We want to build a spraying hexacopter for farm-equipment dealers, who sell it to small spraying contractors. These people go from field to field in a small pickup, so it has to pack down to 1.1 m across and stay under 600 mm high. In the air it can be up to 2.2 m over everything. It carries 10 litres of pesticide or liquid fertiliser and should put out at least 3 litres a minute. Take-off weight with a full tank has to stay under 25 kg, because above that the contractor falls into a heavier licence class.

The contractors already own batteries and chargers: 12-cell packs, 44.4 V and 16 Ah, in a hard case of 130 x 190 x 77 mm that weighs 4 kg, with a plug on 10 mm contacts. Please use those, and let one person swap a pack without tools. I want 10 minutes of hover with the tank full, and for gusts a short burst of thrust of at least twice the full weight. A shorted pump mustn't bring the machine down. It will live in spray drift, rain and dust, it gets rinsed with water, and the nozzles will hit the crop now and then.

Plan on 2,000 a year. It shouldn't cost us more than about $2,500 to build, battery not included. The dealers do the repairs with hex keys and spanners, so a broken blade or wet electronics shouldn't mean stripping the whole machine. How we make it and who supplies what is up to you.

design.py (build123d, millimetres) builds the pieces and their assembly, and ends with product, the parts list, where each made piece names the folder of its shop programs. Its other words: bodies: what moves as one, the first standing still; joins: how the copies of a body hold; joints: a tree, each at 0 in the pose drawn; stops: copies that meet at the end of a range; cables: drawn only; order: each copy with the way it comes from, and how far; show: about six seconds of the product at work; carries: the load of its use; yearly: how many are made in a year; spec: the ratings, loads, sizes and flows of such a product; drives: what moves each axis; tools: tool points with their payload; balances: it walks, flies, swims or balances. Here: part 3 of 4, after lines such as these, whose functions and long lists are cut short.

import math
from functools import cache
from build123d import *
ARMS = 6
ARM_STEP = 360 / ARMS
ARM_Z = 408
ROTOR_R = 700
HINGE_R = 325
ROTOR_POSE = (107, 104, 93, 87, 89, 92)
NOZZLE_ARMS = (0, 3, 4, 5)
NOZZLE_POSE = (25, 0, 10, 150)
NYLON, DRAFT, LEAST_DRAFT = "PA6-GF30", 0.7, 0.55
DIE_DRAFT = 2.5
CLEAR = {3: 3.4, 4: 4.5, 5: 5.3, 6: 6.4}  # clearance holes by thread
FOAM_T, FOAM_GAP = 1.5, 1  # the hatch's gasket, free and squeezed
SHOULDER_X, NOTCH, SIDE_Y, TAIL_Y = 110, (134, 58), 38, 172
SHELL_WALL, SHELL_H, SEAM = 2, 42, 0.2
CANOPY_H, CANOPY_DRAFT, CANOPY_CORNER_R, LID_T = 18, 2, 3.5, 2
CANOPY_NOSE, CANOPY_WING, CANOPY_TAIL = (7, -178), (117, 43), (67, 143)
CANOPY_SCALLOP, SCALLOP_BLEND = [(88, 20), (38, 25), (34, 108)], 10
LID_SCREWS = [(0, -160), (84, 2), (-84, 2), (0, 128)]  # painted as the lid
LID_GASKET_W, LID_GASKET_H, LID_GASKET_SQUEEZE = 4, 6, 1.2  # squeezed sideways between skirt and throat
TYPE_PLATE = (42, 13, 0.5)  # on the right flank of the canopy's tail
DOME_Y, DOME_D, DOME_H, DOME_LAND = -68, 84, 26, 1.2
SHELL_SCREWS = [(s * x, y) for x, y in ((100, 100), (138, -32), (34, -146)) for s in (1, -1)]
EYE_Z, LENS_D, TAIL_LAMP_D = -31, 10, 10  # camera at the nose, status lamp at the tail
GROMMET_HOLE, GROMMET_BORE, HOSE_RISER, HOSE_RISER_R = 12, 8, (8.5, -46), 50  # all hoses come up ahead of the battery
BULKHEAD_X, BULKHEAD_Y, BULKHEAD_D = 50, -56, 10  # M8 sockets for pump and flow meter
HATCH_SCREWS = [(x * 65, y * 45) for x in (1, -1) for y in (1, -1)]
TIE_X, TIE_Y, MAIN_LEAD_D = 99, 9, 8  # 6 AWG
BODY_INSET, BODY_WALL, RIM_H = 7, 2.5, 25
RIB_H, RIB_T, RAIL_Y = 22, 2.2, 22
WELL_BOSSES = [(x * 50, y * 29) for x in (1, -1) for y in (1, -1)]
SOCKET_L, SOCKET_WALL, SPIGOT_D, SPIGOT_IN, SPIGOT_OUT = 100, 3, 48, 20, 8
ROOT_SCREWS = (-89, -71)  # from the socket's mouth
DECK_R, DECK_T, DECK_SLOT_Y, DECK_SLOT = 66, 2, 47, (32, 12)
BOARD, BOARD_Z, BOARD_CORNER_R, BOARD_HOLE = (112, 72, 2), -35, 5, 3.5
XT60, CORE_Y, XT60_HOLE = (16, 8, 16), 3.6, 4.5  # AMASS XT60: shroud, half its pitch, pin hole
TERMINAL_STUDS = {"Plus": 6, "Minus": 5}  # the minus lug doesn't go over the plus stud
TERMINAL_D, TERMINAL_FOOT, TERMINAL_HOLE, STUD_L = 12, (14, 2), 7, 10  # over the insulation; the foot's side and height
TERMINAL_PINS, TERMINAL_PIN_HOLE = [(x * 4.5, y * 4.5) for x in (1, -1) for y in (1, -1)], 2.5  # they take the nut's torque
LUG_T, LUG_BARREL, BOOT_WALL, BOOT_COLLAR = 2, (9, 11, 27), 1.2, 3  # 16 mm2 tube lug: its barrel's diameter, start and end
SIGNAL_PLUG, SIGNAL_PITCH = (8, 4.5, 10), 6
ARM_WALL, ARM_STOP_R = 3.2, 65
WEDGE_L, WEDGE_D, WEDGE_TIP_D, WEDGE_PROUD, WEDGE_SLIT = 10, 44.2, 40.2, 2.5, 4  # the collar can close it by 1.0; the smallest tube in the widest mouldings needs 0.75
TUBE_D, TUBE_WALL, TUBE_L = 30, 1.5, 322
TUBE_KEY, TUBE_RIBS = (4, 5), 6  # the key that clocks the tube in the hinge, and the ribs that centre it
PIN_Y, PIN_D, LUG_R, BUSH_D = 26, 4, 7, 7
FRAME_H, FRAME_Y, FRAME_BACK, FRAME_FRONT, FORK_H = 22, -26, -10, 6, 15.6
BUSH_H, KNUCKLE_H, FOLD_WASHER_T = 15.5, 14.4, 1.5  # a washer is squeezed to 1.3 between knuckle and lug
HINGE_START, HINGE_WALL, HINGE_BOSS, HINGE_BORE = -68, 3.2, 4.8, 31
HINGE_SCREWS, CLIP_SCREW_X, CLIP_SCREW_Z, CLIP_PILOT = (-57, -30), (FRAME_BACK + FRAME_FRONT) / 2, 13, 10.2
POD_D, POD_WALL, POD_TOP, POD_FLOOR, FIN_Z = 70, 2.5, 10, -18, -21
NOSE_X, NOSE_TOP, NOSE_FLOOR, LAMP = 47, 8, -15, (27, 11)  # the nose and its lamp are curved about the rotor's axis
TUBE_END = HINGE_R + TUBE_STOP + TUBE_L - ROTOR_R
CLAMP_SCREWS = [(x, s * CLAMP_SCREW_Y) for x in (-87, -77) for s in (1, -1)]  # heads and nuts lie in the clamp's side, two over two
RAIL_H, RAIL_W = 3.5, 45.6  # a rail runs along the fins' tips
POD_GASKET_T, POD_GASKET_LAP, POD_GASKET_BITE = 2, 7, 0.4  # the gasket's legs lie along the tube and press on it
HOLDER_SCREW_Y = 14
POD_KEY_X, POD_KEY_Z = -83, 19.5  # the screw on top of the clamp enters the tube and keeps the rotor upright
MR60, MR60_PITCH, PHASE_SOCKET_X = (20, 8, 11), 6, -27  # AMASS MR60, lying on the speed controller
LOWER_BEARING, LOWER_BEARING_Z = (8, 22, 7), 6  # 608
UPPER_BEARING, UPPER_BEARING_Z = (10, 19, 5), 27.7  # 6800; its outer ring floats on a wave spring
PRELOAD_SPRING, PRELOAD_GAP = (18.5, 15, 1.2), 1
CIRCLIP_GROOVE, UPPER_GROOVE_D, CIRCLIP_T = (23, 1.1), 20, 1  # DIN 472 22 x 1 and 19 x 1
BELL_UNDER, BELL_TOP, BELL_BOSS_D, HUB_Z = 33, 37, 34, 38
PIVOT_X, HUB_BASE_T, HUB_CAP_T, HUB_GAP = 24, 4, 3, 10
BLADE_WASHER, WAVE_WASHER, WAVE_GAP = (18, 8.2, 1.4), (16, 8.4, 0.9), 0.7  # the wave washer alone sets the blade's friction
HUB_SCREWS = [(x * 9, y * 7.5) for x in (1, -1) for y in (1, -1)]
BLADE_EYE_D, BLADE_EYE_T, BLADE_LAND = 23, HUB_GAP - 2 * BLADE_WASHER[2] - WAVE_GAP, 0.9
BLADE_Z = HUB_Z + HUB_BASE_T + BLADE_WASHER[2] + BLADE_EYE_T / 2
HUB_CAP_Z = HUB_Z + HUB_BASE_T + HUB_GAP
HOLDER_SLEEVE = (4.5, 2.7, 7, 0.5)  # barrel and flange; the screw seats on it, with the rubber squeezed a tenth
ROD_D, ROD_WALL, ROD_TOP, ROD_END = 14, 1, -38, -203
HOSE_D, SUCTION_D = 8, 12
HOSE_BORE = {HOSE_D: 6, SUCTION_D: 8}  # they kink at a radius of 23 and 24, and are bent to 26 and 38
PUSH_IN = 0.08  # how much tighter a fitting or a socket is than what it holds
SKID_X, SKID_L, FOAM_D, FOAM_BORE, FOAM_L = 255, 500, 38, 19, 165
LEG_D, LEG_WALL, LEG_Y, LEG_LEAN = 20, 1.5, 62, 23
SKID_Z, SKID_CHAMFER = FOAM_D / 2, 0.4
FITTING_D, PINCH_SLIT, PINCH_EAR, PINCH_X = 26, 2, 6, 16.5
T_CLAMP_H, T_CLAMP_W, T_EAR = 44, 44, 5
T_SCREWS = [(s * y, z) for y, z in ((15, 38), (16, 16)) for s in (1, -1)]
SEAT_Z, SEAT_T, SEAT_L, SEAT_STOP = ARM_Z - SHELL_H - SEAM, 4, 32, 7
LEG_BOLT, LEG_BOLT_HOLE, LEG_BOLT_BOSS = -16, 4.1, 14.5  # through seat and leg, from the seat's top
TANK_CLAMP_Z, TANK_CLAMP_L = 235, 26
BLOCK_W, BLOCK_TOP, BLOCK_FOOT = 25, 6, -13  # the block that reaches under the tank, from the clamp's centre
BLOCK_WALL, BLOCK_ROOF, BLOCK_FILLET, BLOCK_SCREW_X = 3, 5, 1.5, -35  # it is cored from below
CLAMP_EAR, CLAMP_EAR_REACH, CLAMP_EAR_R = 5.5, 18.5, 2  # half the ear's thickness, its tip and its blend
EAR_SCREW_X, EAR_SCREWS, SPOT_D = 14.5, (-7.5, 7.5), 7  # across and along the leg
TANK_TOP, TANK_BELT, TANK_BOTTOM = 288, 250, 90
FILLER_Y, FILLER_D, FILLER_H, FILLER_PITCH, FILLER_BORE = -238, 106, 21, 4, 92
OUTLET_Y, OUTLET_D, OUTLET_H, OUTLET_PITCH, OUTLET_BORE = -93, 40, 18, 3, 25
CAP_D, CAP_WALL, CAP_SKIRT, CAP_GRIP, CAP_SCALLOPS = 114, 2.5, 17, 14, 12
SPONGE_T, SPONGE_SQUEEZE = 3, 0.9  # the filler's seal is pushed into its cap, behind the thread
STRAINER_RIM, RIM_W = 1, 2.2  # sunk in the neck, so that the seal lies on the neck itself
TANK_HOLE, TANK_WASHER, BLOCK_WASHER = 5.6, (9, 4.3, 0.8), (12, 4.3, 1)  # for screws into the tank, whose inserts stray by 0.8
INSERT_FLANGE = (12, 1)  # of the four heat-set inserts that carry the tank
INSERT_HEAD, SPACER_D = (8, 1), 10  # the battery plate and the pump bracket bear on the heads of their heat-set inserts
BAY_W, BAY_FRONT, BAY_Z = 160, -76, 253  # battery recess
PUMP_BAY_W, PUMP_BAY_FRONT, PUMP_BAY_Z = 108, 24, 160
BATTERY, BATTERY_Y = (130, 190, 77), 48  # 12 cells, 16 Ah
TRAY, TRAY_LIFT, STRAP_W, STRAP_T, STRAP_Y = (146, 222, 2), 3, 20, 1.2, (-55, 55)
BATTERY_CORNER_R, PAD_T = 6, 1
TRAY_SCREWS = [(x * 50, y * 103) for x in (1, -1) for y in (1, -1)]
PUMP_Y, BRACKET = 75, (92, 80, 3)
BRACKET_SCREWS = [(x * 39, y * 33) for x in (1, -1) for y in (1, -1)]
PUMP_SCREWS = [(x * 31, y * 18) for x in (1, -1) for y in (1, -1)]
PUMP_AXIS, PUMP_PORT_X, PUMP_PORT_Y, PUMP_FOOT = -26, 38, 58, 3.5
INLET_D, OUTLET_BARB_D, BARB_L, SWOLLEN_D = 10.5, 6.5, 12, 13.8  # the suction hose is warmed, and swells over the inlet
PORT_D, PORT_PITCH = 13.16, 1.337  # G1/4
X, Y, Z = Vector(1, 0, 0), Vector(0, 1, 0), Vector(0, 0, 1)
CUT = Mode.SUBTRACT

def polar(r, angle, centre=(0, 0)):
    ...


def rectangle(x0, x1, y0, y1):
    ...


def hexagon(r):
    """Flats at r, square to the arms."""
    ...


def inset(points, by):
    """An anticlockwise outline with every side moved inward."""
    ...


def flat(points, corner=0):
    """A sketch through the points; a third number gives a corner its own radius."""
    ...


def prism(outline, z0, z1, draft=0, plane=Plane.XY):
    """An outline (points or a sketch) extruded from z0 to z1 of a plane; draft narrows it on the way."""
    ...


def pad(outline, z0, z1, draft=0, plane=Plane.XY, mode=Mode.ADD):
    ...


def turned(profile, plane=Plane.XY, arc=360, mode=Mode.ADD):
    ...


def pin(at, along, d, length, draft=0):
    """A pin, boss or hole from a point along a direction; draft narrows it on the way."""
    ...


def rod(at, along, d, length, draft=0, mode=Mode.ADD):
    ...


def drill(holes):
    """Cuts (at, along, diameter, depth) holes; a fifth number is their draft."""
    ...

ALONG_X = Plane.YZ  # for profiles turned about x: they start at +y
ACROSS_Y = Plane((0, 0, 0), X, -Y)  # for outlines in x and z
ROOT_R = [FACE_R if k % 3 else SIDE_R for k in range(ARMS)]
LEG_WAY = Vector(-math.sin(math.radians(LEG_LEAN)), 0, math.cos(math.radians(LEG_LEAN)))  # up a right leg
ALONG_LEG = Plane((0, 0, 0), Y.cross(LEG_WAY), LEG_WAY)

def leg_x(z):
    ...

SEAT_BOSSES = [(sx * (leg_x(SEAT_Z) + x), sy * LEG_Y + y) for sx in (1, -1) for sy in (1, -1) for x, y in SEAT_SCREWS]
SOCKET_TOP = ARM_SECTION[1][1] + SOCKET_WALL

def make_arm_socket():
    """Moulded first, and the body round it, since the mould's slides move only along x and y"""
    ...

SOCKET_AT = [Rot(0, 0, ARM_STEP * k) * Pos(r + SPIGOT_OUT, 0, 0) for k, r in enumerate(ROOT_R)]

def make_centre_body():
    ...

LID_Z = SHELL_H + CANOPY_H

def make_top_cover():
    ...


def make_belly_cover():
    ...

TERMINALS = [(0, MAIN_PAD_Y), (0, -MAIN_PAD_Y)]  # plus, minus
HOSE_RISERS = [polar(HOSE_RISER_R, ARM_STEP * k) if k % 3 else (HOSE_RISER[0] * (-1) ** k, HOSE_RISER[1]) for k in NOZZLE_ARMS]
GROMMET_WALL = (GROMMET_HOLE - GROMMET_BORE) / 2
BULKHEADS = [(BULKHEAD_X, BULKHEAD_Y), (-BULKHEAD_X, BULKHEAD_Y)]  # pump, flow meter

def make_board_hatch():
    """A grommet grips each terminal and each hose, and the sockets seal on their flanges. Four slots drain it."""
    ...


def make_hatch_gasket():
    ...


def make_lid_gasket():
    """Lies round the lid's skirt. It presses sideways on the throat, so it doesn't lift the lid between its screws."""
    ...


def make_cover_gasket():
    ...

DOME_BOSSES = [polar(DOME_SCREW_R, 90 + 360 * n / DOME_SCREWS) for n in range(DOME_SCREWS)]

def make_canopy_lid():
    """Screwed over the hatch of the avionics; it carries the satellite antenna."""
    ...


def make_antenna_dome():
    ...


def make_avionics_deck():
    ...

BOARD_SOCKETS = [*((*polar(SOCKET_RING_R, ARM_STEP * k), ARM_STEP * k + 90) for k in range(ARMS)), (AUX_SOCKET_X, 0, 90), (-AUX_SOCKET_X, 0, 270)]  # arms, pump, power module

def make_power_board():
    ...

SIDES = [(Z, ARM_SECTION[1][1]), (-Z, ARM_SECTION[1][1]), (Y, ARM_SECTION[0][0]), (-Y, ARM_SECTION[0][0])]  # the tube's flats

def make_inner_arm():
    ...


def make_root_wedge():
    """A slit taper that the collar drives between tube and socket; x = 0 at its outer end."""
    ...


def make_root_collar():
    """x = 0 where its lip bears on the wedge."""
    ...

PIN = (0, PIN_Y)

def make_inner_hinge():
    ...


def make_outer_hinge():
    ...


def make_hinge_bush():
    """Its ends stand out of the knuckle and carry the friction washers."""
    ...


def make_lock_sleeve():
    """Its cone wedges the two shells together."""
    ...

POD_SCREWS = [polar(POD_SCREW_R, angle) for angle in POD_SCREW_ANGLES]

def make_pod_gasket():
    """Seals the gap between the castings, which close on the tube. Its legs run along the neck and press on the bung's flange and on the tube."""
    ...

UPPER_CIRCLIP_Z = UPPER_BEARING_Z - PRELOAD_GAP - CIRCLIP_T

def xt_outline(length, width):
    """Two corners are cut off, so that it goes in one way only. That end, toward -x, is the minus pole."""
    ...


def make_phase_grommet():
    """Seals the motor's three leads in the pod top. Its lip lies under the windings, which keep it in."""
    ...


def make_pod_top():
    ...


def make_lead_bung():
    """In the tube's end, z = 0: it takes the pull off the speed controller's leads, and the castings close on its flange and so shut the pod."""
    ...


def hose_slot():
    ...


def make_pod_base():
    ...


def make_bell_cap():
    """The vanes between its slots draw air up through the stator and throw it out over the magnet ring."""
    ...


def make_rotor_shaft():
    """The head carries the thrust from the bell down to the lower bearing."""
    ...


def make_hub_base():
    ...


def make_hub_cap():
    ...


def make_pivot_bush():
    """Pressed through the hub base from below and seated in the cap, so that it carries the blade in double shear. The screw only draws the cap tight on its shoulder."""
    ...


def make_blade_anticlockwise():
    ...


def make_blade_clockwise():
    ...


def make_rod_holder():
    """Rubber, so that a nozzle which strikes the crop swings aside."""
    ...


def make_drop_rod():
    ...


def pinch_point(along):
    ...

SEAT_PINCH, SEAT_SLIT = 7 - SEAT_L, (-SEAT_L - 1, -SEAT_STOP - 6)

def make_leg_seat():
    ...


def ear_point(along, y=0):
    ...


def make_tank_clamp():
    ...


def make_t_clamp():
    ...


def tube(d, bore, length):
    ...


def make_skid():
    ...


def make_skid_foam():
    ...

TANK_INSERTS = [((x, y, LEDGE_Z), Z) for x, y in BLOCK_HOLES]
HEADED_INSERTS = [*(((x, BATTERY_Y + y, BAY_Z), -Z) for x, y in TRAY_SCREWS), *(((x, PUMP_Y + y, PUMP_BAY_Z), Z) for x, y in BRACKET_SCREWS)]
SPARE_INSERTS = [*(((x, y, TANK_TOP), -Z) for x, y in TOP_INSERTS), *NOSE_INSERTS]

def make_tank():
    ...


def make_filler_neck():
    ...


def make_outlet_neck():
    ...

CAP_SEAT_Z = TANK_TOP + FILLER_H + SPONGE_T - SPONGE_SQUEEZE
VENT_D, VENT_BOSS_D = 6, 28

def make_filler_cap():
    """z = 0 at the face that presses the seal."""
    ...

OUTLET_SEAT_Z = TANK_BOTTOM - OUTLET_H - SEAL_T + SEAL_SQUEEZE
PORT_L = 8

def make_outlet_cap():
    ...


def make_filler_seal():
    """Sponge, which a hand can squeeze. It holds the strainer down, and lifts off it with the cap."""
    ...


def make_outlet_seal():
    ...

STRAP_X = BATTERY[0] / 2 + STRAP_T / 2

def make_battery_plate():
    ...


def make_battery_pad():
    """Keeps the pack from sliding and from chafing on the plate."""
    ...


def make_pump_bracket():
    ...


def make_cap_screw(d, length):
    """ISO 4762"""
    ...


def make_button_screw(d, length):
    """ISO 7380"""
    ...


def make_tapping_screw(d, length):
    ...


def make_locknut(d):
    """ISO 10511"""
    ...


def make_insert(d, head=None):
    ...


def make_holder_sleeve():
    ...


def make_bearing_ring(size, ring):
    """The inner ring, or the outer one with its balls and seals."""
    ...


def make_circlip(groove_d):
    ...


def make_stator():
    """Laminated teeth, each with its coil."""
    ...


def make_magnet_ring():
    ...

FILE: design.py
def make_unit(length, width, height, corner=3, ports=()):
    """A potted or cased electronic unit that stands on z = 0, with a keyed socket at each port."""
    with BuildPart() as unit:
        pad(flat(rectangle(-length / 2, length / 2, -width / 2, width / 2), corner), 0, height)
        chamfer(unit.edges().group_by(Axis.Z)[-1], 0.8)
        for port in ports:
            add(port * prism(inset(xt_outline(*SIGNAL_PLUG[:2]), PUSH_IN / 2), 0, -SIGNAL_SEAT), mode=CUT)
    return unit.part


SIGNAL_SEAT = 0.6 * SIGNAL_PLUG[2]


def make_signal_plug():
    """z = 0 at its socket's mouth."""
    with BuildPart() as plug:
        pad(xt_outline(*SIGNAL_PLUG[:2]), -SIGNAL_SEAT, SIGNAL_PLUG[2] - SIGNAL_SEAT)
    return plug.part


def make_pod_lamp():
    """Its lens follows the curve of the nose."""
    with BuildPart() as lamp:
        pad(flat(rectangle(NOSE_X - 9, NOSE_X + 1, -LAMP[0] / 2, LAMP[0] / 2), 1), -LAMP[1], -POD_GASKET_T / 2)
        rod((0, 0, 0), -Z, 2 * NOSE_X, LAMP[1], DIE_DRAFT, mode=Mode.INTERSECT)
    return lamp.part


def make_socket(size):
    with BuildPart() as socket:
        pad(xt_outline(*size[:2]), 0, size[2])
        pad(inset(xt_outline(*size[:2]), 0.9), size[2], size[2] / 2, mode=CUT)
    return socket.part


def make_plug(size):
    """In place on its socket."""
    with BuildPart() as plug:
        pad(inset(xt_outline(*size[:2]), 0.9 - PUSH_IN / 2), size[2] / 2, size[2])
        pad(xt_outline(*size[:2]), size[2], size[2] * 1.5)
    return plug.part


HATCH_Z = -SHELL_H - FOAM_GAP - SHELL_WALL
TERMINAL_SEAT = HATCH_Z - 2 - BOOT_COLLAR - BOARD_Z  # the boot seals on the grommet
LUG_AXIS = -LUG_BARREL[0] / 2


def make_terminal(stud):
    """Soldered in the board and hanging from its underside, z = 0. It is insulated from the board to the lug's seat, which lies outside the hatch."""
    (side, foot), through = TERMINAL_FOOT, BOARD[2] + 1
    with BuildPart() as terminal:
        pad(flat(rectangle(-side / 2, side / 2, -side / 2, side / 2), 1), 0, -foot)
        turned([(0, -foot), (TERMINAL_D / 2, -foot), (TERMINAL_D / 2, TERMINAL_SEAT + 0.5), (TERMINAL_D / 2 - 0.5, TERMINAL_SEAT), (0, TERMINAL_SEAT)])
        rod(Z * TERMINAL_SEAT, -Z, stud, STUD_L)
        rod((0, 0, 0), Z, TERMINAL_HOLE - 0.2, through)
        add([pin((x, y, 0), Z, TERMINAL_PIN_HOLE - 0.2, through) for x, y in TERMINAL_PINS])
    return terminal.part


def make_lug(stud):
    """Hangs from z = 0; its lead leaves along x."""
    d, start, end = LUG_BARREL
    with BuildPart() as lug:
        rod((0, 0, 0), -Z, TERMINAL_D, LUG_T)
        pad(rectangle(0, start + 2, 0.5 - d / 2, d / 2 - 0.5), 0, -LUG_T)
        rod((start - 2, 0, LUG_AXIS), X, d - 0.2, end - start + 2)
        rod((0, 0, 0), -Z, CLEAR[stud], LUG_T, mode=CUT)
    return lug.part


def make_terminal_boot():
    """Covers lug and nut, and grips the terminal's insulation and the lead; z = 0 at the lug's seat."""
    d, start, end = LUG_BARREL
    with BuildPart() as boot:
        for wall, mode in ((BOOT_WALL, Mode.ADD), (0, CUT)):
            r, side, floor = TERMINAL_D / 2 + 1 + wall, d / 2 + 0.3 + wall, -STUD_L - 0.5 - wall
            top = BOOT_COLLAR if wall else 0.5
            turned([(0, top), (r, top), (r, floor, 0.5 + wall), (0, floor)], Plane((0, 0, 0), -X, Z), mode=mode)
            pad(flat(rectangle(-side, side, LUG_AXIS - side, LUG_AXIS + side), 0.5 + wall), 0, start + 2.5 + wall, plane=ALONG_X, mode=mode)
            rod(Z * LUG_AXIS, X, d + 2 * wall, end + wall * 3, mode=mode)
        rod(Z * LUG_AXIS, X, MAIN_LEAD_D, 2 * end, mode=CUT)
        rod((0, 0, 0), Z, TERMINAL_D - PUSH_IN, BOOT_COLLAR, mode=CUT)
    return boot.part


BULKHEAD_IN, BULKHEAD_OUT, BULKHEAD_PLUG_L = 9, 8, 26


def make_bulkhead_socket():
    """Its flange seals under z = 0."""
    with BuildPart() as socket:
        rod((0, 0, 0), Z, BULKHEAD_D, BULKHEAD_IN)
        pad(hexagon(6.5), 0, -3)
        rod(Z * -3, -Z, BULKHEAD_D, BULKHEAD_OUT - 3)
        rod(Z * -BULKHEAD_OUT, Z, 8, 6, mode=CUT)  # M8 x 1
    return socket.part


def make_bulkhead_nut():
    with BuildPart() as nut:
        pad(hexagon(6.5), 0, 3)
        rod((0, 0, 0), Z, BULKHEAD_D, 3, mode=CUT)
    return nut.part


def make_bulkhead_plug():
    """z = 0 at its socket's mouth."""
    with BuildPart() as plug:
        turned([(0, 5), (4, 5), (4, 0), (5, 0), (5, -8), (4.5, -8), (4.5, -18), (3, -BULKHEAD_PLUG_L), (0, -BULKHEAD_PLUG_L)])
    return plug.part


def make_type_plate():
    with BuildPart() as plate:
        with BuildSketch():
            RectangleRounded(*TYPE_PLATE[:2], 1)
        extrude(amount=TYPE_PLATE[2])
    return plate.part


def make_camera():
    """Stands on the belly's floor; y = 0 at the front of its case."""
    floor = SHELL_WALL - SHELL_H
    with BuildPart() as camera:
        pad(flat(rectangle(-9, 9, 0, 16), 2), floor, floor + 18)
        rod((0, 0, EYE_Z), -Y, LENS_D, 20)
    return camera.part


def make_tail_lamp():
    """Stands on the belly's floor; y = 0 at the back of its case."""
    floor = SHELL_WALL - SHELL_H
    with BuildPart() as lamp:
        pad(flat(rectangle(-8, 8, -5, 0), 1), floor, floor + 15)
        rod((0, 0, EYE_Z), Y, TAIL_LAMP_D, 7)
    return lamp.part


def make_grommet(d):
    with BuildPart() as grommet:
        r, bore = d / 2 + GROMMET_WALL, d / 2
        turned([(bore, -2), (r + 2, -2), (r + 2, 0), (r, 0), (r, SHELL_WALL), (r + 2, SHELL_WALL), (r + 2, SHELL_WALL + 2), (bore, SHELL_WALL + 2)])
    return grommet.part


def make_strainer(bore, depth):
    """A mesh basket that hangs by its rim in a neck."""
    with BuildPart() as basket:
        r, rim = bore / 2 - 0.5, bore / 2 + RIM_W
        turned([(0, -depth), (r * 0.8, -depth), (r, -STRAINER_RIM), (rim, -STRAINER_RIM), (rim, 0), (r - 0.8, 0), (r * 0.8 - 0.7, 0.8 - depth), (0, 0.8 - depth)])
        drill(((*polar(r * 0.45, 60 * n), -depth), Z, r * 0.36, 1) for n in range(6))  # the mesh
    return basket.part


def make_vent_valve():
    """A duckbill that lets air in and no liquid out; z = 0 on the cap's boss."""
    r, under = VENT_D / 2, -CAP_WALL
    with BuildPart() as valve:
        turned([(r + 1.5, 0.8), (r + 1.5, 0), (r, 0), (r, under), (r + 0.7, under), (r - 0.5, under - 2), (0.8, under - 8), (0, under - 8), (0, under - 7), (r - 1, under), (r - 1, 0.8)])
    return valve.part


def make_lead_tie():
    """Through the belly and round both main leads; z = 0 under the belly."""
    with BuildPart() as tie:
        pad(flat(rectangle(-TIE_Y - 0.6, TIE_Y + 0.6, -MAIN_LEAD_D - 1.4, SHELL_WALL + 1.2), 1.2), -1.7, 1.7, plane=ALONG_X)
        pad(rectangle(0.6 - TIE_Y, TIE_Y - 0.6, -MAIN_LEAD_D - 0.2, SHELL_WALL), -1.7, 1.7, plane=ALONG_X, mode=CUT)
    return tie.part


def make_battery_strap():
    w, h = STRAP_X - STRAP_T / 2, BATTERY[2] + PAD_T
    with BuildPart() as strap:
        pad(flat(rectangle(-w - STRAP_T, w + STRAP_T, -TRAY[2] - STRAP_T, h + STRAP_T), STRAP_T), -STRAP_W / 2, STRAP_W / 2, plane=ACROSS_Y)
        pad(rectangle(-w, w, -TRAY[2], h), -STRAP_W / 2, STRAP_W / 2, plane=ACROSS_Y, mode=CUT)
    return strap.part


def make_hose(d, *points):
    with BuildPart() as hose:
        with BuildLine():
            FilletPolyline(*points, radius=3.2 * d) if len(points) > 2 else Line(*points)
        with BuildSketch(Plane(points[0], z_dir=points[1] - points[0])):
            Circle(d / 2)
            Circle(HOSE_BORE[d] / 2, mode=CUT)
        sweep()
        if d == SUCTION_D:
            end, bore = Plane(points[-1], z_dir=points[-2] - points[-1]), (INLET_D - PUSH_IN) / 2
            turned([(bore, 0), (SWOLLEN_D / 2, 0), (SWOLLEN_D / 2, BARB_L), (d / 2 - 0.2, BARB_L + 8), (bore, BARB_L + 8)], end)
            turned([(0, 0), (bore, 0), (bore, BARB_L), (HOSE_BORE[d] / 2 - 0.2, BARB_L + 6), (0, BARB_L + 6)], end, mode=CUT)
    return hose.part


def make_hose_clip(d):
    with BuildPart() as clip:
        rod(Z * -3, Z, d + 1.2, 6)
        pad(flat(rectangle(-d / 2 - 3, 0, -2, 2), 1), -3, 3)  # the pinched ear
        rod(Z * -3, Z, d, 6, mode=CUT)
    return clip.part

def make_arm_tube():
    """Cut to order; notch, hole and slot are made in one setting. x = 0 at the rotor's axis."""
    root, notch = TUBE_END - TUBE_L, TUBE_KEY[0] / 2 + 0.02
    with BuildPart() as part:
        add(Plane(X * TUBE_END, z_dir=-X) * tube(TUBE_D, TUBE_D - 2 * TUBE_WALL, TUBE_L))
        pad(hose_slot(), 0, -TUBE_D, mode=CUT)
        pad(rectangle(root, root + TUBE_KEY[1], -notch, notch), 0, TUBE_D, mode=CUT)
        rod(X * POD_KEY_X, Z, 3.1, TUBE_D, mode=CUT)
    return part.part


LEG_L = (SEAT_Z - SKID_Z) / LEG_WAY.Z - SEAT_STOP - FITTING_D / 2


def make_leg():
    """Cut and drilled to order."""
    with BuildPart() as part:
        add(tube(LEG_D, LEG_D - 2 * LEG_WALL, LEG_L))
        rod((0, -LEG_D, LEG_L + SEAT_STOP + LEG_BOLT), Y, LEG_BOLT_HOLE, 2 * LEG_D, mode=CUT)
    return part.part


PUMP_FRAME = Plane((0, 0, PUMP_AXIS), Z, Y)
PUMP_ROTOR = [(0, -50), (4, -50), (4, -36), (14, -36), (14, -12), (4, -12), (4, 10), (9, 10), (9, 20), (0, 20)]


def make_pump_case():
    """Hangs from z = 0: motor at the front, diaphragm head with its ports at the rear."""
    with BuildPart() as pump:
        turned([(0, -50), (21, -50), (24, -47), (24, 4), (0, 4)], PUMP_FRAME)
        pad(flat(rectangle(-23, 23, -23, 23), 8), 4, 40, plane=PUMP_FRAME)
        pad(flat(rectangle(-25.5, 25.5, -24, 24), 6), 40, 73, plane=PUMP_FRAME)
        pad(flat(rectangle(-37, 37, -24, 24), 5), 0, -PUMP_FOOT)
        for s, d in ((1, INLET_D), (-1, OUTLET_BARB_D)):
            rod((0, PUMP_PORT_Y, PUMP_AXIS), X * s, d, PUMP_PORT_X)
        rod((-PUMP_PORT_X, PUMP_PORT_Y, PUMP_AXIS), X, 4.5, 2 * PUMP_PORT_X, mode=CUT)
        turned(PUMP_ROTOR, PUMP_FRAME, mode=CUT)
        drill(((x, y, 0), -Z, CLEAR[4], PUMP_FOOT) for x, y in PUMP_SCREWS)
    return pump.part


def make_pump_rotor():
    with BuildPart() as rotor:
        turned([(max(r - 0.04, 0), z) for r, z in inset(PUMP_ROTOR, 0.04)], PUMP_FRAME)
    return rotor.part


def make_flow_meter():
    with BuildPart() as meter:
        rod((0, 0, -11), Z, 36, 22)
        rod((0, -30, 0), Y, 14, 60)
        rod((0, -30, 0), Y, HOSE_D - PUSH_IN, 60, mode=CUT)
    return meter.part


FITTING_BODY, FITTING_REACH, UNION_REACH, COLLAR_H = 14, 19, 15, 3
ELBOW_AXIS, ELBOW_REACH, ELBOW_BODY = 17.5, 27, 21


def make_tee():
    """The run lies along z and the branch along x."""
    with BuildPart() as tee:
        for d, mode in ((FITTING_BODY, Mode.ADD), (HOSE_D - PUSH_IN, CUT)):
            rod(Z * -FITTING_REACH, Z, d, 2 * FITTING_REACH, mode=mode)
            rod((0, 0, 0), X, d - 0.2 * (mode == Mode.ADD), FITTING_REACH, mode=mode)
        add([Plane(way * FITTING_REACH, z_dir=way) * make_release_collar(HOSE_D) for way in (Z, -Z, X)], mode=CUT)
    return tee.part


def make_union():
    r, bore, h = FITTING_BODY / 2, (HOSE_D - PUSH_IN) / 2, UNION_REACH
    with BuildPart() as union:
        turned([(bore, -h), (r, -h), (r, -5), (r - 1.5, -2), (r - 1.5, 2), (r, 5), (r, h), (bore, h)])
        add([Plane(way * h, z_dir=way) * make_release_collar(HOSE_D) for way in (Z, -Z)], mode=CUT)
    return union.part


@cache
def make_release_collar(hose):
    """z = 0 at the fitting's mouth; its barb keeps it in."""
    r = hose / 2
    with BuildPart() as collar:
        turned([(r, -4), (r + 1.5, -4), (r + 1.5, -2.5), (r + 1, -2.5), (r + 1, 0), (r + 3, 0), (r + 3, COLLAR_H), (r, COLLAR_H)])
    return collar.part


def make_elbow():
    """Its hexagon seats on z = 0; the hose leaves along x."""
    with BuildPart() as elbow:
        rod(Z * -7, Z, PORT_D, 7)  # G1/4
        pad(hexagon(8), 0, 5.5)
        rod(Z * 5.5, Z, ELBOW_BODY - 5, ELBOW_AXIS + 3)
        rod((-3, 0, ELBOW_AXIS), X, ELBOW_BODY - 4, 12)
        rod((8, 0, ELBOW_AXIS), X, ELBOW_BODY, ELBOW_REACH - 8)
        drill([(Z * -7, Z, 8.4, ELBOW_AXIS + 11.5), ((0, 0, ELBOW_AXIS), X, 8, 8), ((7, 0, ELBOW_AXIS), X, SUCTION_D - PUSH_IN, ELBOW_REACH)])
        add(Plane((ELBOW_REACH, 0, ELBOW_AXIS), z_dir=X) * make_release_collar(SUCTION_D), mode=CUT)
    return elbow.part


NOZZLE_SOCKET, NOZZLE_EAR, VALVE_Z, NOZZLE_CAP_Z, NOZZLE_TIP_Z = 18, (0, -11.5, 10), -18, -42, -61
BAYONET = pin((-10.5, 0, NOZZLE_CAP_Z - 4), X, 4, 21)


def make_nozzle_body():
    """Anti-drip nozzle body with its diaphragm valve; z = 0 at the rod's end."""
    with BuildPart() as body:
        turned([(0, NOZZLE_CAP_Z - 8), (8, NOZZLE_CAP_Z - 8), (8, NOZZLE_CAP_Z), (11.5, NOZZLE_CAP_Z), (11.5, NOZZLE_CAP_Z + 3), (8, NOZZLE_CAP_Z + 5), (8.5, -7), (7, -4), (10, -1), (10, NOZZLE_SOCKET), (0, NOZZLE_SOCKET)])
        pad(flat(rectangle(-4.5, 4.5, -16, -6), 2), NOZZLE_EAR[2] - 5, NOZZLE_EAR[2] + 5)
        valve = Plane((0, 0, VALVE_Z), Y, X)
        turned([(0, -9), (7, -9), (7.5, 8), (10, 10), (13.5, 11), (13.5, 25), (12, 27), (7, 27), (7, 38), (6, 39), (0, 39)], valve)
        add([pin(valve.from_local_coords((*polar(13, 60 * n), 11)), X, 4, 14) for n in range(6)])
        add(BAYONET)
        pad(rectangle(-0.6, 0.6, -20, 0), 2, NOZZLE_SOCKET, mode=CUT)
        drill([((0, 0, 0), Z, ROD_D, NOZZLE_SOCKET), ((0, 0, 0), -Z, HOSE_D - PUSH_IN, 12), ((0, 0, 0), -Z, 4, 60), (NOZZLE_EAR, X, CLEAR[3], 6), (NOZZLE_EAR, -X, 3, 6)])
    return body.part


def make_nozzle_cap():
    """Quarter-turn cap with its flat-fan tip."""
    with BuildPart() as cap:
        turned([(8, NOZZLE_CAP_Z), (13, NOZZLE_CAP_Z), (13, NOZZLE_CAP_Z - 11), (10, NOZZLE_TIP_Z + 2), (4, NOZZLE_TIP_Z + 2), (3, NOZZLE_TIP_Z), (0.6, NOZZLE_TIP_Z), (2, NOZZLE_CAP_Z - 8), (8, NOZZLE_CAP_Z - 8)])
        for s in (1, -1):  # finger wings
            pad([(s * 9, NOZZLE_TIP_Z - 1), (s * 15, NOZZLE_TIP_Z), (s * 16.5, NOZZLE_CAP_Z - 1), (s * 9, NOZZLE_CAP_Z - 1)], -2, 2, plane=ALONG_X)
        add([pin((*polar(12.4, 45 * n), NOZZLE_CAP_Z - 1), -Z, 3, 10) for n in range(8) if n % 4 != 2])
        add(BAYONET, mode=CUT)
    return cap.part


# ---------------------------------------------------------------- places


def aim(at, way, across=None):
    """Puts a part's origin at a point, with its z axis along way."""
    return Plane(origin=at, x_dir=across, z_dir=way).location


def point(place, at=(0, 0, 0)):
    return (place * Pos(at)).position


def way_of(place, way):
    return point(place, way) - point(place)


CENTRE = Pos(0, 0, ARM_Z)
ARM = [Rot(0, 0, ARM_STEP * k) * CENTRE for k in range(ARMS)]
HINGE = [arm * Pos(HINGE_R, 0, 0) for arm in ARM]
POD = [arm * Pos(ROTOR_R, 0, 0) for arm in ARM]
ROTOR = [pod * Rot(0, 0, angle) for pod, angle in zip(POD, ROTOR_POSE)]
PIVOT = [[rotor * Rot(0, 0, turn) * Pos(PIVOT_X, 0, BLADE_Z) for turn in (0, 180)] for rotor in ROTOR]
SPRAY = [POD[k] for k in NOZZLE_ARMS]
PLAIN_ARMS = [k for k in range(ARMS) if k not in NOZZLE_ARMS]
NOZZLE = [pod * Pos(0, 0, ROD_END) * Rot(0, 0, angle) for pod, angle in zip(SPRAY, NOZZLE_POSE)]
LEGS = [(side, s * LEG_Y) for side in (0, 180) for s in (1, -1)]  # right rear, right front, left front, left rear


def on_legs(z):
    return [Rot(0, 0, side) * Pos(leg_x(z), y, z) for side, y in LEGS]


SEAT, TANK_CLAMP = on_legs(SEAT_Z), on_legs(TANK_CLAMP_Z)
FOOT = [place * ALONG_LEG.location for place in on_legs(SKID_Z)]
T_CLAMP = [foot * aim((0, 0, 0), X, Y) for foot in FOOT]
SKIDS = [aim((s * SKID_X, 0, SKID_Z), Y, X) for s in (1, -1)]
LID = CENTRE * Pos(0, 0, LID_Z)
TAIL_FLANK = [Vector(*corner, SHELL_H) for corner in (CANOPY_SCALLOP[-1], CANOPY_TAIL)]
TYPE_PLATE_AT = CENTRE * Plane((TAIL_FLANK[0] + TAIL_FLANK[1]) / 2, TAIL_FLANK[1] - TAIL_FLANK[0], Z).location * Rot(90 - CANOPY_DRAFT, 0, 0) * Pos(-1, CANOPY_H / 2, 0)
DOME = LID * Pos(0, DOME_Y, LID_T)
UNDER_BELLY = CENTRE * Pos(0, 0, -SHELL_H)
UNDER_HATCH = CENTRE * Pos(0, 0, HATCH_Z)
BULKHEAD = [UNDER_HATCH * Pos(x, y, 0) for x, y in BULKHEADS]
HATCH_UNIT = (14, 20, 4.5)  # optocoupler and converter, flat enough for the gap under the board
HATCH_UNIT_TOP = SHELL_WALL + HATCH_UNIT[2]
HATCH_UNITS = [at * Pos(-math.copysign(2, x), 20, SHELL_WALL) for at, (x, _) in zip(BULKHEAD, BULKHEADS)]
DECK = CENTRE * Pos(0, 0, RIB_H)
POWER = CENTRE * Pos(0, 0, BOARD_Z)
SOCKET = [POWER * Pos(x, y, BOARD[2]) * Rot(0, 0, turn) for x, y, turn in BOARD_SOCKETS]
PUMP_FUSE, PUMP_FUSE_AT = (10, 23, 10), POWER * Pos(41, 4, BOARD[2])
ESC, CONTROLLER, POWER_MODULE, RECEIVER, CAN_HUB, ANTENNA = (58, 28, 9), (48, 72, 14), (38, 44, 16), (38, 48, 13), (20, 40, 12), (44, 44, 12)
POWER_MODULE_Y, RECEIVER_Y, CAN_HUB_X, CAMERA_Y = -116, 116, 40, -164
TERMINAL = [POWER * Pos(x, y, TERMINAL_SEAT) for x, y in TERMINALS]
CONTROLLER_AT, RECEIVER_AT = DECK * Pos(0, 0, DECK_T), CENTRE * Pos(0, RECEIVER_Y, BODY_WALL / 2)
PORT_ROWS = {-1: ("satellite", "meter", "arm 3", "arm 2", "arm 1", "pump", "power"), 1: ("lamp", None, "arm 4", "arm 5", "arm 6", "radio", "hub")}  # front and rear
CONTROLLER_PORTS = {name: aim((SIGNAL_PITCH * (n - 3), end * CONTROLLER[1] / 2, CONTROLLER[2] / 2), Y * end, Z) for end, row in PORT_ROWS.items() for n, name in enumerate(row) if name}
SERVICE_PORT = Pos(0, 8 - CONTROLLER[1] / 2, CONTROLLER[2])  # USB, under the lid
RECEIVER_PORTS = {"radio power": Pos(-4, -14, RECEIVER[2]), "camera": Pos(-10, 0, RECEIVER[2])}
PORTS = {**{name: CONTROLLER_AT * at for name, at in CONTROLLER_PORTS.items()}, **{name: RECEIVER_AT * at for name, at in RECEIVER_PORTS.items()}}
ESC_Z = POD_FLOOR + POD_WALL + ESC[2]
PHASE_Z = ESC_Z + MR60[1] / 2
PHASES = [pod * aim((PHASE_SOCKET_X, 0, PHASE_Z), X, Y) for pod in POD]
TRAY_AT = Pos(0, BATTERY_Y, BAY_Z + TRAY_LIFT)
PUMP = Pos(0, PUMP_Y, PUMP_BAY_Z - TRAY_LIFT - BRACKET[2])
FILLER = Pos(0, FILLER_Y, TANK_TOP + FILLER_H)
OUTLET = aim((0, OUTLET_Y, TANK_BOTTOM - OUTLET_H), -Z)
ELBOW = aim((0, OUTLET_Y, OUTLET_SEAT_Z - PORT_L), -Z, (0.6, 0.8, 0))
MAIN_CONNECTOR, MAIN_CORE_X = (30, 15, 22), 7
MAIN_PLUG = aim((173, 44, 302), (0.35, 1, -1), Y + Z)
FLOW_METER = Pos(-122, 40, point(PUMP).Z + PUMP_AXIS)
TEE_Y = -LEG_Y - 20
LEFT_LEG_WAY = LEG_WAY.rotate(Axis.Z, 180)
LEFT_TEE, RIGHT_TEE = aim((-147, TEE_Y, 338), Y, -LEFT_LEG_WAY), aim((156, TEE_Y, 338), Y, -X)
MAIN_TEE = aim(point(LEFT_TEE, X * 158), LEFT_LEG_WAY, Y.cross(LEFT_LEG_WAY))
TEE = [MAIN_TEE, LEFT_TEE, RIGHT_TEE]
UNION_AT = aim((-33, 0, -56), (-0.62, 0, 0.78))
UNION = [pod * UNION_AT for pod in SPRAY]
PUMP_PORTS = [PUMP * aim((s * (PUMP_PORT_X - 6), PUMP_PORT_Y, PUMP_AXIS), X * s, Z) for s in (1, -1)]  # inlet, outlet
HOSE_RUNS = {  # diameter and corners; the drop hose lies in a pod's place
    "Suction hose": (SUCTION_D, *(point(ELBOW, (x, 0, ELBOW_AXIS)) for x in (7, 80)), Vector(100, 55, 92), *(point(PUMP_PORTS[0], Z * z) for z in (68, -6))),
    "Pump hose": (HOSE_D, point(PUMP_PORTS[1], Z * -6), point(FLOW_METER, Y * (PUMP_Y + PUMP_PORT_Y - point(FLOW_METER).Y)), point(FLOW_METER, Y * 16)),
    "Meter hose": (HOSE_D, point(FLOW_METER, Y * -16), point(FLOW_METER, Y * -80), Vector(-165, TEE_Y, 120), point(MAIN_TEE, Z * -66), point(MAIN_TEE, Z * -6)),
    "Left hose": (HOSE_D, point(MAIN_TEE, Z * 6), point(LEFT_TEE, X * 6)),
    "Cross hose": (HOSE_D, point(MAIN_TEE, X * 6), point(MAIN_TEE, X * 60), Vector(-150, TEE_Y - 4, 270), Vector(-100, TEE_Y, 316), Vector(64, TEE_Y, 316), point(RIGHT_TEE, X * 46), point(RIGHT_TEE, X * 6)),
    "Drop hose": (HOSE_D, point(UNION_AT, Z * -2), point(UNION_AT, Z * (point(UNION_AT).X / -way_of(UNION_AT, Z).X)), Z * (ROD_END - 12))}


if __name__ == "__main__":
    arm_socket, inner_arm, wedge, collar, inner_hinge, outer_hinge = make_arm_socket(), make_inner_arm(), make_root_wedge(), make_root_collar(), make_inner_hinge(), make_outer_hinge()
    bush, sleeve, pod_top, pod_base, bell, shaft = make_hinge_bush(), make_lock_sleeve(), make_pod_top(), make_pod_base(), make_bell_cap(), make_rotor_shaft()
    hub_base, hub_cap, blade_acw, blade_cw = make_hub_base(), make_hub_cap(), make_blade_anticlockwise(), make_blade_clockwise()
    holder, drop_rod, seat, tank_clamp, t_clamp, skid, foam = make_rod_holder(), make_drop_rod(), make_leg_seat(), make_tank_clamp(), make_t_clamp(), make_skid(), make_skid_foam()
    arm_tube, leg, bung, fold_washer = make_arm_tube(), make_leg(), make_lead_bung(), tube(2 * LUG_R, BUSH_D + 0.1, FOLD_WASHER_T)
    pod_gasket, stator, ring, esc, lamp, circlip = make_pod_gasket(), make_stator(), make_magnet_ring(), make_unit(*ESC), make_pod_lamp(), make_circlip(CIRCLIP_GROOVE[0])
    upper_circlip, preload_spring, phase_socket, phase_plug = make_circlip(UPPER_GROOVE_D), tube(*PRELOAD_SPRING), make_socket(MR60), make_plug(MR60)
    terminal_boot, terminal_grommet, signal_plug, bulkhead_nut = make_terminal_boot(), make_grommet(TERMINAL_D), make_signal_plug(), make_bulkhead_nut()
    (plus, minus), (plus_stud, minus_stud) = TERMINAL, TERMINAL_STUDS.values()
    phase_grommet, tank_insert, headed_insert = make_phase_grommet(), make_insert(4, INSERT_FLANGE), make_insert(4, INSERT_HEAD)
    lower_in, lower_out, upper_in, upper_out = (make_bearing_ring(size, ring) for size in (LOWER_BEARING, UPPER_BEARING) for ring in ("inner", "outer"))
    shaft_washer, hub_spacer, pivot_bush, blade_washer, wave_washer = tube(12, 4.3, 1), tube(6, 3.2, HUB_GAP), make_pivot_bush(), tube(*BLADE_WASHER), tube(*WAVE_WASHER)
    nut3, nut4, insert3, insert4, tapping, tray_spacer = make_locknut(3), make_locknut(4), make_insert(3), make_insert(4), make_tapping_screw(2.9, 9.5), tube(SPACER_D, 4.3, TRAY_LIFT - INSERT_HEAD[1])
    socket, plug, grommet, strap = make_socket(XT60), make_plug(XT60), make_grommet(GROMMET_BORE), make_battery_strap()
    nozzle, nozzle_cap, tee, union, hose_collar = make_nozzle_body(), make_nozzle_cap(), make_tee(), make_union(), make_release_collar(HOSE_D)
    holder_sleeve, tank_washer, block_washer = make_holder_sleeve(), tube(*TANK_WASHER), tube(*BLOCK_WASHER)
    hoses = {name: make_hose(*run) for name, run in HOSE_RUNS.items()}
    cap, button = make_cap_screw, make_button_screw
    ear = PINCH_SLIT / 2 + PINCH_EAR
    pinches = [at * Pos(pinch_point(SEAT_PINCH)) for at in SEAT]

    assembly = Compound(children=[
        CENTRE * make_centre_body(),  # Centre body-1
        *[CENTRE * at * arm_socket for at in SOCKET_AT],  # Arm socket
        CENTRE * make_top_cover(),  # Top cover-1
        CENTRE * make_belly_cover(),  # Belly cover-1
        CENTRE * Pos(0, 0, RIM_H) * make_cover_gasket(),  # Cover gasket-1
        TYPE_PLATE_AT * make_type_plate(),  # Type plate-1
        LID * Pos(0, 0, -LID_GASKET_H) * make_lid_gasket(),  # Lid gasket-1
        LID * make_canopy_lid(),  # Canopy lid-1
        *[LID * Pos(x, y, 0) * insert3 for x, y in LID_SCREWS],  # Lid insert
        *[LID * Pos(x, y, LID_T) * button(3, 8) for x, y in LID_SCREWS],  # Lid screw
        DOME * make_antenna_dome(),  # Antenna dome-1
        *[DOME * aim((x, y, -LID_T), -Z) * tapping for x, y in DOME_BOSSES],  # Dome screw
        *[CENTRE * aim((x, y, RIB_H), -Z) * insert4 for x, y in SHELL_SCREWS],  # Cover insert
        *[CENTRE * aim((x, y, -RIB_H - SHELL_WALL), -Z) * cap(4, 55) for x, y in SHELL_SCREWS],  # Shell screw
        UNDER_HATCH * make_board_hatch(),  # Board hatch-1
        UNDER_HATCH * Pos(0, 0, SHELL_WALL) * make_hatch_gasket(),  # Hatch gasket-1
        *[CENTRE * aim((x, y, -SHELL_H), -Z) * insert3 for x, y in HATCH_SCREWS],  # Hatch insert
        *[UNDER_HATCH * aim((x, y, 0), -Z) * button(3, 8) for x, y in HATCH_SCREWS],  # Hatch screw
        *[UNDER_HATCH * Pos(x, y, 0) * grommet for x, y in HOSE_RISERS],  # Grommet
        *[UNDER_HATCH * Pos(x, y, 0) * terminal_grommet for x, y in TERMINALS],  # Terminal grommet
        BULKHEAD[0] * make_bulkhead_socket(),  # Pump socket-1
        BULKHEAD[1] * make_bulkhead_socket(),  # Meter socket-1
        *[at * Pos(0, 0, SHELL_WALL) * bulkhead_nut for at in BULKHEAD],  # Socket nut
        BULKHEAD[0] * Pos(0, 0, -BULKHEAD_OUT) * make_bulkhead_plug(),  # Pump plug-1
        BULKHEAD[1] * Pos(0, 0, -BULKHEAD_OUT) * make_bulkhead_plug(),  # Meter plug-1
        HATCH_UNITS[0] * make_unit(*HATCH_UNIT),  # Pump optocoupler-1
        HATCH_UNITS[1] * make_unit(*HATCH_UNIT),  # Meter converter-1
        UNDER_BELLY * Pos(TIE_X, 0, 0) * make_lead_tie(),  # Lead tie-1
        *[CENTRE * aim((x, y, z), way) * insert3 for z, way in ((RIB_H, Z), (BOARD_Z + BOARD[2], -Z)) for x, y in WELL_BOSSES],  # Well insert
        DECK * make_avionics_deck(),  # Avionics deck-1
        POWER * make_power_board(),  # Power board-1
        *[DECK * Pos(x, y, DECK_T) * button(3, 8) for x, y in WELL_BOSSES],  # Deck screw
        *[POWER * aim((x, y, 0), -Z) * button(3, 8) for x, y in WELL_BOSSES],  # Board screw
        *[at * socket for at in SOCKET],  # Power socket
        *[at * plug for at in SOCKET],  # Power plug
        PUMP_FUSE_AT * make_unit(*PUMP_FUSE),  # Pump fuse-1
        plus * Pos(0, 0, -TERMINAL_SEAT) * make_terminal(plus_stud),  # Plus terminal-1
        minus * Pos(0, 0, -TERMINAL_SEAT) * make_terminal(minus_stud),  # Minus terminal-1
        plus * make_lug(plus_stud),  # Plus lug-1
        minus * make_lug(minus_stud),  # Minus lug-1
        plus * aim(Z * -LUG_T, -Z) * make_locknut(plus_stud),  # Plus nut-1
        minus * aim(Z * -LUG_T, -Z) * make_locknut(minus_stud),  # Minus nut-1
        *[at * terminal_boot for at in TERMINAL],  # Terminal boot
        CONTROLLER_AT * make_unit(*CONTROLLER, ports=[*CONTROLLER_PORTS.values(), SERVICE_PORT]),  # Flight controller-1
        *[at * signal_plug for at in PORTS.values()],  # Signal plug
        DECK * Pos(CAN_HUB_X, 0, DECK_T) * make_unit(*CAN_HUB),  # CAN hub-1
        CENTRE * Pos(0, POWER_MODULE_Y, BODY_WALL / 2) * make_unit(*POWER_MODULE),  # Power module-1
        RECEIVER_AT * make_unit(*RECEIVER, ports=RECEIVER_PORTS.values()),  # Radio receiver-1
        DOME * make_unit(*ANTENNA, 21),  # Satellite receiver-1
        CENTRE * Pos(0, CAMERA_Y, 0) * make_camera(),  # Camera-1
        CENTRE * Pos(0, TAIL_Y - 10, 0) * make_tail_lamp(),  # Status lamp-1
        *[at * Pos(ARM_STOP_R, 0, 0) * inner_arm for at in ARM],  # Inner arm
        *[at * Pos(r + SPIGOT_OUT + WEDGE_PROUD, 0, 0) * wedge for at, r in zip(ARM, ROOT_R)],  # Root wedge
        *[at * Pos(r + SPIGOT_OUT + WEDGE_PROUD, 0, 0) * collar for at, r in zip(ARM, ROOT_R)],  # Root collar
        *[CENTRE * at * Pos(x, 0, SOCKET_TOP) * button(3, 6) for at in SOCKET_AT for x in ROOT_SCREWS],  # Root screw
        *[at * inner_hinge for at in HINGE],  # Inner hinge
        *[at * aim(X * x + out * (reach + HINGE_BOSS), out) * button(3, 8) for at in HINGE for x in HINGE_SCREWS for out, reach in SIDES],  # Hinge screw
        *[at * aim((CLIP_SCREW_X, FRAME_Y, s * CLIP_SCREW_Z), -Y) * tapping for at in HINGE for s in (1, -1)],  # Clip screw
        *[at * Pos(*PIN, FRAME_H) * cap(PIN_D, 50) for at in HINGE],  # Hinge pin
        *[at * aim((*PIN, -FRAME_H), -Z) * nut4 for at in HINGE],  # Hinge nut
        *[at * outer_hinge for at in HINGE],  # Outer hinge
        *[at * Pos(*PIN, 0) * bush for at in HINGE],  # Hinge bush
        *[at * aim((*PIN, s * KNUCKLE_H), Z * s) * fold_washer for at in HINGE for s in (1, -1)],  # Fold washer
        *[at * sleeve for at in HINGE],  # Lock sleeve
        *[at * arm_tube for at in POD],  # Arm tube
        *[at * aim(X * TUBE_END, X, Y) * bung for at in POD],  # Lead bung
        *[at * pod_top for at in POD],  # Pod top
        *[at * pod_base for at in POD],  # Pod base
        *[at * pod_gasket for at in POD],  # Pod gasket
        *[at * Pos(x, y, RAIL_H) * cap(3, 12) for at in POD for x, y in CLAMP_SCREWS],  # Clamp screw
        *[at * aim((x, y, -RAIL_H), -Z, Y) * nut3 for at in POD for x, y in CLAMP_SCREWS],  # Clamp nut
        *[at * Pos(POD_KEY_X, 0, POD_KEY_Z) * button(3, 6) for at in POD],  # Key screw
        *[at * aim((x, y, POD_FLOOR), -Z) * cap(3, 25) for at in POD for x, y in POD_SCREWS],  # Pod screw
        *[at * Pos(0, 0, POD_FLOOR + POD_WALL) * esc for at in POD],  # Speed controller
        *[at * phase_socket for at in PHASES],  # Phase socket
        *[at * phase_plug for at in PHASES],  # Phase plug
        *[at * phase_grommet for at in POD],  # Phase grommet
        *[at * lamp for at in POD],  # Pod lamp
        *[at * stator for at in POD],  # Motor stator
        *[at * Pos(0, 0, LOWER_BEARING_Z) * lower_out for at in POD],  # Lower bearing outer
        *[at * Pos(0, 0, UPPER_BEARING_Z) * upper_out for at in POD],  # Upper bearing outer
        *[at * Pos(0, 0, LOWER_BEARING_Z - CIRCLIP_T) * circlip for at in POD],  # Circlip
        *[at * Pos(0, 0, UPPER_CIRCLIP_Z) * upper_circlip for at in POD],  # Upper circlip
        *[at * Pos(0, 0, UPPER_CIRCLIP_Z + CIRCLIP_T) * preload_spring for at in POD],  # Bearing wave washer
        *[at * Pos(0, 0, LOWER_BEARING_Z) * lower_in for at in ROTOR],  # Lower bearing inner
        *[at * Pos(0, 0, UPPER_BEARING_Z) * upper_in for at in ROTOR],  # Upper bearing inner
        *[at * ring for at in ROTOR],  # Motor magnet ring
        *[at * bell for at in ROTOR],  # Bell cap
        *[at * shaft for at in ROTOR],  # Rotor shaft
        *[at * Pos(0, 0, LOWER_BEARING_Z - 1) * shaft_washer for at in ROTOR],  # Shaft washer
        *[at * aim((0, 0, LOWER_BEARING_Z - 1), -Z) * button(4, 10) for at in ROTOR],  # Shaft screw
        *[at * Pos(0, 0, HUB_Z) * hub_base for at in ROTOR],  # Hub base
        *[at * Pos(0, 0, HUB_CAP_Z) * hub_cap for at in ROTOR],  # Hub cap
        *[at * Pos(x, y, HUB_Z + HUB_BASE_T) * hub_spacer for at in ROTOR for x, y in HUB_SCREWS],  # Hub spacer
        *[at * Pos(x, y, HUB_CAP_Z + HUB_CAP_T) * button(3, 22) for at in ROTOR for x, y in HUB_SCREWS],  # Hub screw
        *[at * Pos(0, 0, HUB_Z - BLADE_Z) * pivot_bush for pair in PIVOT for at in pair],  # Pivot bush
        *[at * aim(Z * s * BLADE_EYE_T / 2, Z * s) * blade_washer for pair in PIVOT for at in pair for s in (-1, 1)],  # Blade washer
        *[at * Pos(0, 0, BLADE_EYE_T / 2 + BLADE_WASHER[2]) * wave_washer for pair in PIVOT for at in pair],  # Blade wave washer
        *[at * Pos(0, 0, HUB_CAP_Z + HUB_CAP_T - BLADE_Z) * button(4, 8) for pair in PIVOT for at in pair],  # Pivot screw
        *[at * blade_acw for pair in PIVOT[0::2] for at in pair],  # Blade anticlockwise
        *[at * blade_cw for pair in PIVOT[1::2] for at in pair],  # Blade clockwise
        *[at * holder for at in SPRAY],  # Rod holder
        *[at * aim((0, s * HOLDER_SCREW_Y, FIN_Z), -Z) * holder_sleeve for at in SPRAY for s in (1, -1)],  # Holder sleeve
        *[at * aim((0, s * HOLDER_SCREW_Y, FIN_Z - sum(HOLDER_SLEEVE[1::2])), -Z) * button(3, 8) for at in SPRAY for s in (1, -1)],  # Holder screw
        *[POD[k] * aim((0, s * HOLDER_SCREW_Y, FIN_Z), -Z) * button(3, 5) for k in PLAIN_ARMS for s in (1, -1)],  # Blanking screw
        *[at * drop_rod for at in SPRAY],  # Drop rod
        *[at * nozzle for at in NOZZLE],  # Nozzle body
        *[at * nozzle_cap for at in NOZZLE],  # Nozzle cap
        *[at * aim(Vector(NOZZLE_EAR) + X * 4.5, X) * button(3, 10) for at in NOZZLE],  # Nozzle screw
        *[at * union for at in UNION],  # Hose union
        *[at * aim(Z * s * UNION_REACH, Z * s) * hose_collar for at in UNION for s in (1, -1)],  # Union collar
        *[at * seat for at in SEAT],  # Leg seat
        *[aim((x, y, SEAT_Z), -Z) * insert4 for x, y in SEAT_BOSSES],  # Seat insert
        *[aim((x, y, SEAT_Z - SEAT_T), -Z) * cap(4, 12) for x, y in SEAT_BOSSES],  # Seat screw
        *[at * Pos(0, 0, FITTING_D / 2) * leg for at in FOOT],  # Leg
        *[at * aim(LEG_WAY * LEG_BOLT - Y * LEG_BOLT_BOSS, -Y) * cap(4, 35) for at in SEAT],  # Leg bolt
        *[at * aim(LEG_WAY * LEG_BOLT + Y * LEG_BOLT_BOSS, Y) * nut4 for at in SEAT],  # Leg nut
        *[at * aim(Y * -ear, -Y) * button(4, 20) for at in pinches],  # Pinch screw
        *[at * aim(Y * ear, Y) * nut4 for at in pinches],  # Pinch nut
        *[at * tank_clamp for at in TANK_CLAMP],  # Tank clamp
        *[at * aim(ear_point(along, -CLAMP_EAR), -Y) * button(3, 16) for at in TANK_CLAMP for along in EAR_SCREWS],  # Ear screw

        *[at * aim(ear_point(along, CLAMP_EAR), Y) * nut3 for at in TANK_CLAMP for along in EAR_SCREWS],  # Ear nut
        *[at * t_clamp for at in T_CLAMP],  # T-clamp
        *[at * Pos(x, y, T_EAR) * button(3, 16) for at in T_CLAMP for x, y in T_SCREWS],  # T-clamp screw
        *[at * aim((x, y, -T_EAR), -Z) * nut3 for at in T_CLAMP for x, y in T_SCREWS],  # T-clamp nut
        *[at * Pos(0, 0, -SKID_L / 2) * skid for at in SKIDS],  # Skid
        *[at * Pos(0, 0, z) * foam for at in SKIDS for z in (-SKID_L / 2, SKID_L / 2 - FOAM_L)],  # Skid foam
        make_tank(),  # Tank-1
        *[aim(at, -way) * tank_insert for at, way in TANK_INSERTS],  # Tank insert
        *[aim(at, -way) * headed_insert for at, way in HEADED_INSERTS],  # Headed insert
        *[aim(at, -way) * insert4 for at, way in SPARE_INSERTS],  # Spare insert
        *[at * aim((BLOCK_SCREW_X, 0, BLOCK_TOP - BLOCK_ROOF), -Z) * block_washer for at in TANK_CLAMP],  # Tank washer
        *[at * aim((BLOCK_SCREW_X, 0, BLOCK_TOP - BLOCK_ROOF - BLOCK_WASHER[2]), -Z) * cap(4, 14) for at in TANK_CLAMP],  # Tank screw
        Pos(0, FILLER_Y, TANK_TOP) * make_filler_neck(),  # Filler neck-1
        FILLER * make_strainer(FILLER_BORE, 50),  # Filler strainer-1
        Pos(0, FILLER_Y, CAP_SEAT_Z - SPONGE_T) * make_filler_seal(),  # Filler seal-1
        Pos(0, FILLER_Y, CAP_SEAT_Z) * make_filler_cap(),  # Filler cap-1
        Pos(0, FILLER_Y, CAP_SEAT_Z + 2 * CAP_WALL) * make_vent_valve(),  # Vent valve-1
        aim((0, OUTLET_Y, TANK_BOTTOM), -Z, X) * make_outlet_neck(),  # Outlet neck-1
        OUTLET * make_strainer(OUTLET_BORE, 30),  # Outlet filter-1
        OUTLET * make_outlet_seal(),  # Outlet seal-1
        aim((0, OUTLET_Y, OUTLET_SEAT_Z), -Z, X) * make_outlet_cap(),  # Outlet cap-1
        ELBOW * make_elbow(),  # Outlet elbow-1
        ELBOW * aim((ELBOW_REACH, 0, ELBOW_AXIS), X) * make_release_collar(SUCTION_D),  # Elbow collar-1
        *[TRAY_AT * Pos(x, y, INSERT_HEAD[1] - TRAY_LIFT) * tray_spacer for x, y in TRAY_SCREWS],  # Plate spacer
        TRAY_AT * make_battery_plate(),  # Battery plate-1
        *[TRAY_AT * Pos(x, y, TRAY[2]) * tank_washer for x, y in TRAY_SCREWS],  # Plate washer
        *[TRAY_AT * Pos(x, y, TRAY[2] + TANK_WASHER[2]) * button(4, 12) for x, y in TRAY_SCREWS],  # Plate screw
        TRAY_AT * Pos(0, 0, TRAY[2]) * make_battery_pad(),  # Battery pad-1
        TRAY_AT * Pos(0, 0, TRAY[2] + PAD_T) * make_unit(*BATTERY, BATTERY_CORNER_R),  # Battery-1
        *[TRAY_AT * Pos(0, y, TRAY[2]) * strap for y in STRAP_Y],  # Battery strap
        MAIN_PLUG * make_socket(MAIN_CONNECTOR),  # Main socket-1
        MAIN_PLUG * make_plug(MAIN_CONNECTOR),  # Battery plug-1
        PUMP * make_pump_bracket(),  # Pump bracket-1
        *[PUMP * aim((x, y, 0), -Z) * tank_washer for x, y in BRACKET_SCREWS],  # Bracket washer
        *[PUMP * aim((x, y, -TANK_WASHER[2]), -Z) * button(4, 12) for x, y in BRACKET_SCREWS],  # Bracket screw
        *[PUMP * Pos(x, y, BRACKET[2]) * tray_spacer for x, y in BRACKET_SCREWS],  # Bracket spacer
        PUMP * make_pump_case(),  # Pump case-1
        PUMP * make_pump_rotor(),  # Pump rotor-1
        *[PUMP * Pos(x, y, BRACKET[2]) * button(4, 12) for x, y in PUMP_SCREWS],  # Pump screw
        *[PUMP * aim((x, y, -PUMP_FOOT), -Z) * nut4 for x, y in PUMP_SCREWS],  # Pump nut
        FLOW_METER * make_flow_meter(),  # Flow meter-1
        *[at * tee for at in TEE],  # Hose tee
        *[at * aim(way * FITTING_REACH, way) * hose_collar for at in TEE for way in (Z, -Z, X)],  # Tee collar
        hoses["Suction hose"],  # Suction hose-1
        hoses["Pump hose"],  # Pump hose-1
        hoses["Meter hose"],  # Meter hose-1
        hoses["Left hose"],  # Left hose-1
        hoses["Cross hose"],  # Cross hose-1
        *[at * hoses["Drop hose"] for at in SPRAY],  # Drop hose
        PUMP_PORTS[0] * make_hose_clip(SWOLLEN_D),  # Inlet clip-1
        PUMP_PORTS[1] * make_hose_clip(HOSE_D),  # Outlet clip-1
    ])


def made(name, material, finish, **more):
    return {name: {"folder": name.lower().replace(" ", "_").replace("-", "_"), "material": material, "finish": finish, **more}}


def bought(name, what, finish="stainless steel", **more):
    return {name: {"bought": what, "finish": finish, **more}}


def thread(male, d, pitch, start, end):
    return {"male": male, "d": d, "pitch": pitch, "from": list(start), "to": list(end)}


BLACK = "black plastic"
SPACER, LARGE_WASHER = "nylon spacer 4.3 x 10 x 2", "large washer ISO 7093 M4, 4.3 x 12 x 1"
MOTOR = "frameless brushless outrunner motor 62 x 15, 24 slots, 28 magnets, 160 KV, 44.4 V 60 A peak"
PUMP_UNIT = "brushless motor with diaphragm pump head and controller, 44.4 V 60 W, 5 l/min, 3.5 bar"
NOZZLE_UNIT = "anti-drip spray nozzle with rod clamp, quarter-turn cap and 110 degree flat-fan tip, 0.85 l/min"
ELBOW_UNIT, TEE_UNIT, UNION_UNIT = "push-in elbow G1/4, 12 mm tube, 10 bar", "push-in tee, 8 mm tube, 10 bar", "push-in straight union, 8 mm tube, 10 bar"

PIECES = {
    **made("Centre body", NYLON, BLACK),
    **made("Arm socket", NYLON, BLACK),
    **made("Top cover", "ASA", "gloss black plastic"),
    **made("Belly cover", "ASA", "gloss black plastic"),
    **made("Board hatch", "ASA", BLACK),
    **made("Cover gasket", "foam", "black foam"),
    **made("Hatch gasket", "foam", "black foam"),
    **made("Lid gasket", "foam", "black foam"),
    **made("Canopy lid", "ASA", "#22a558 plastic"),
    **made("Antenna dome", "ASA", BLACK),
    **made("Avionics deck", "phenolic laminate", BLACK),
    **made("Power board", "FR4", "black"),
    **made("Inner arm", "aluminium 6061-T6", "black anodised"),  # 7075 doesn't extrude hollow
    **made("Root wedge", NYLON, BLACK),
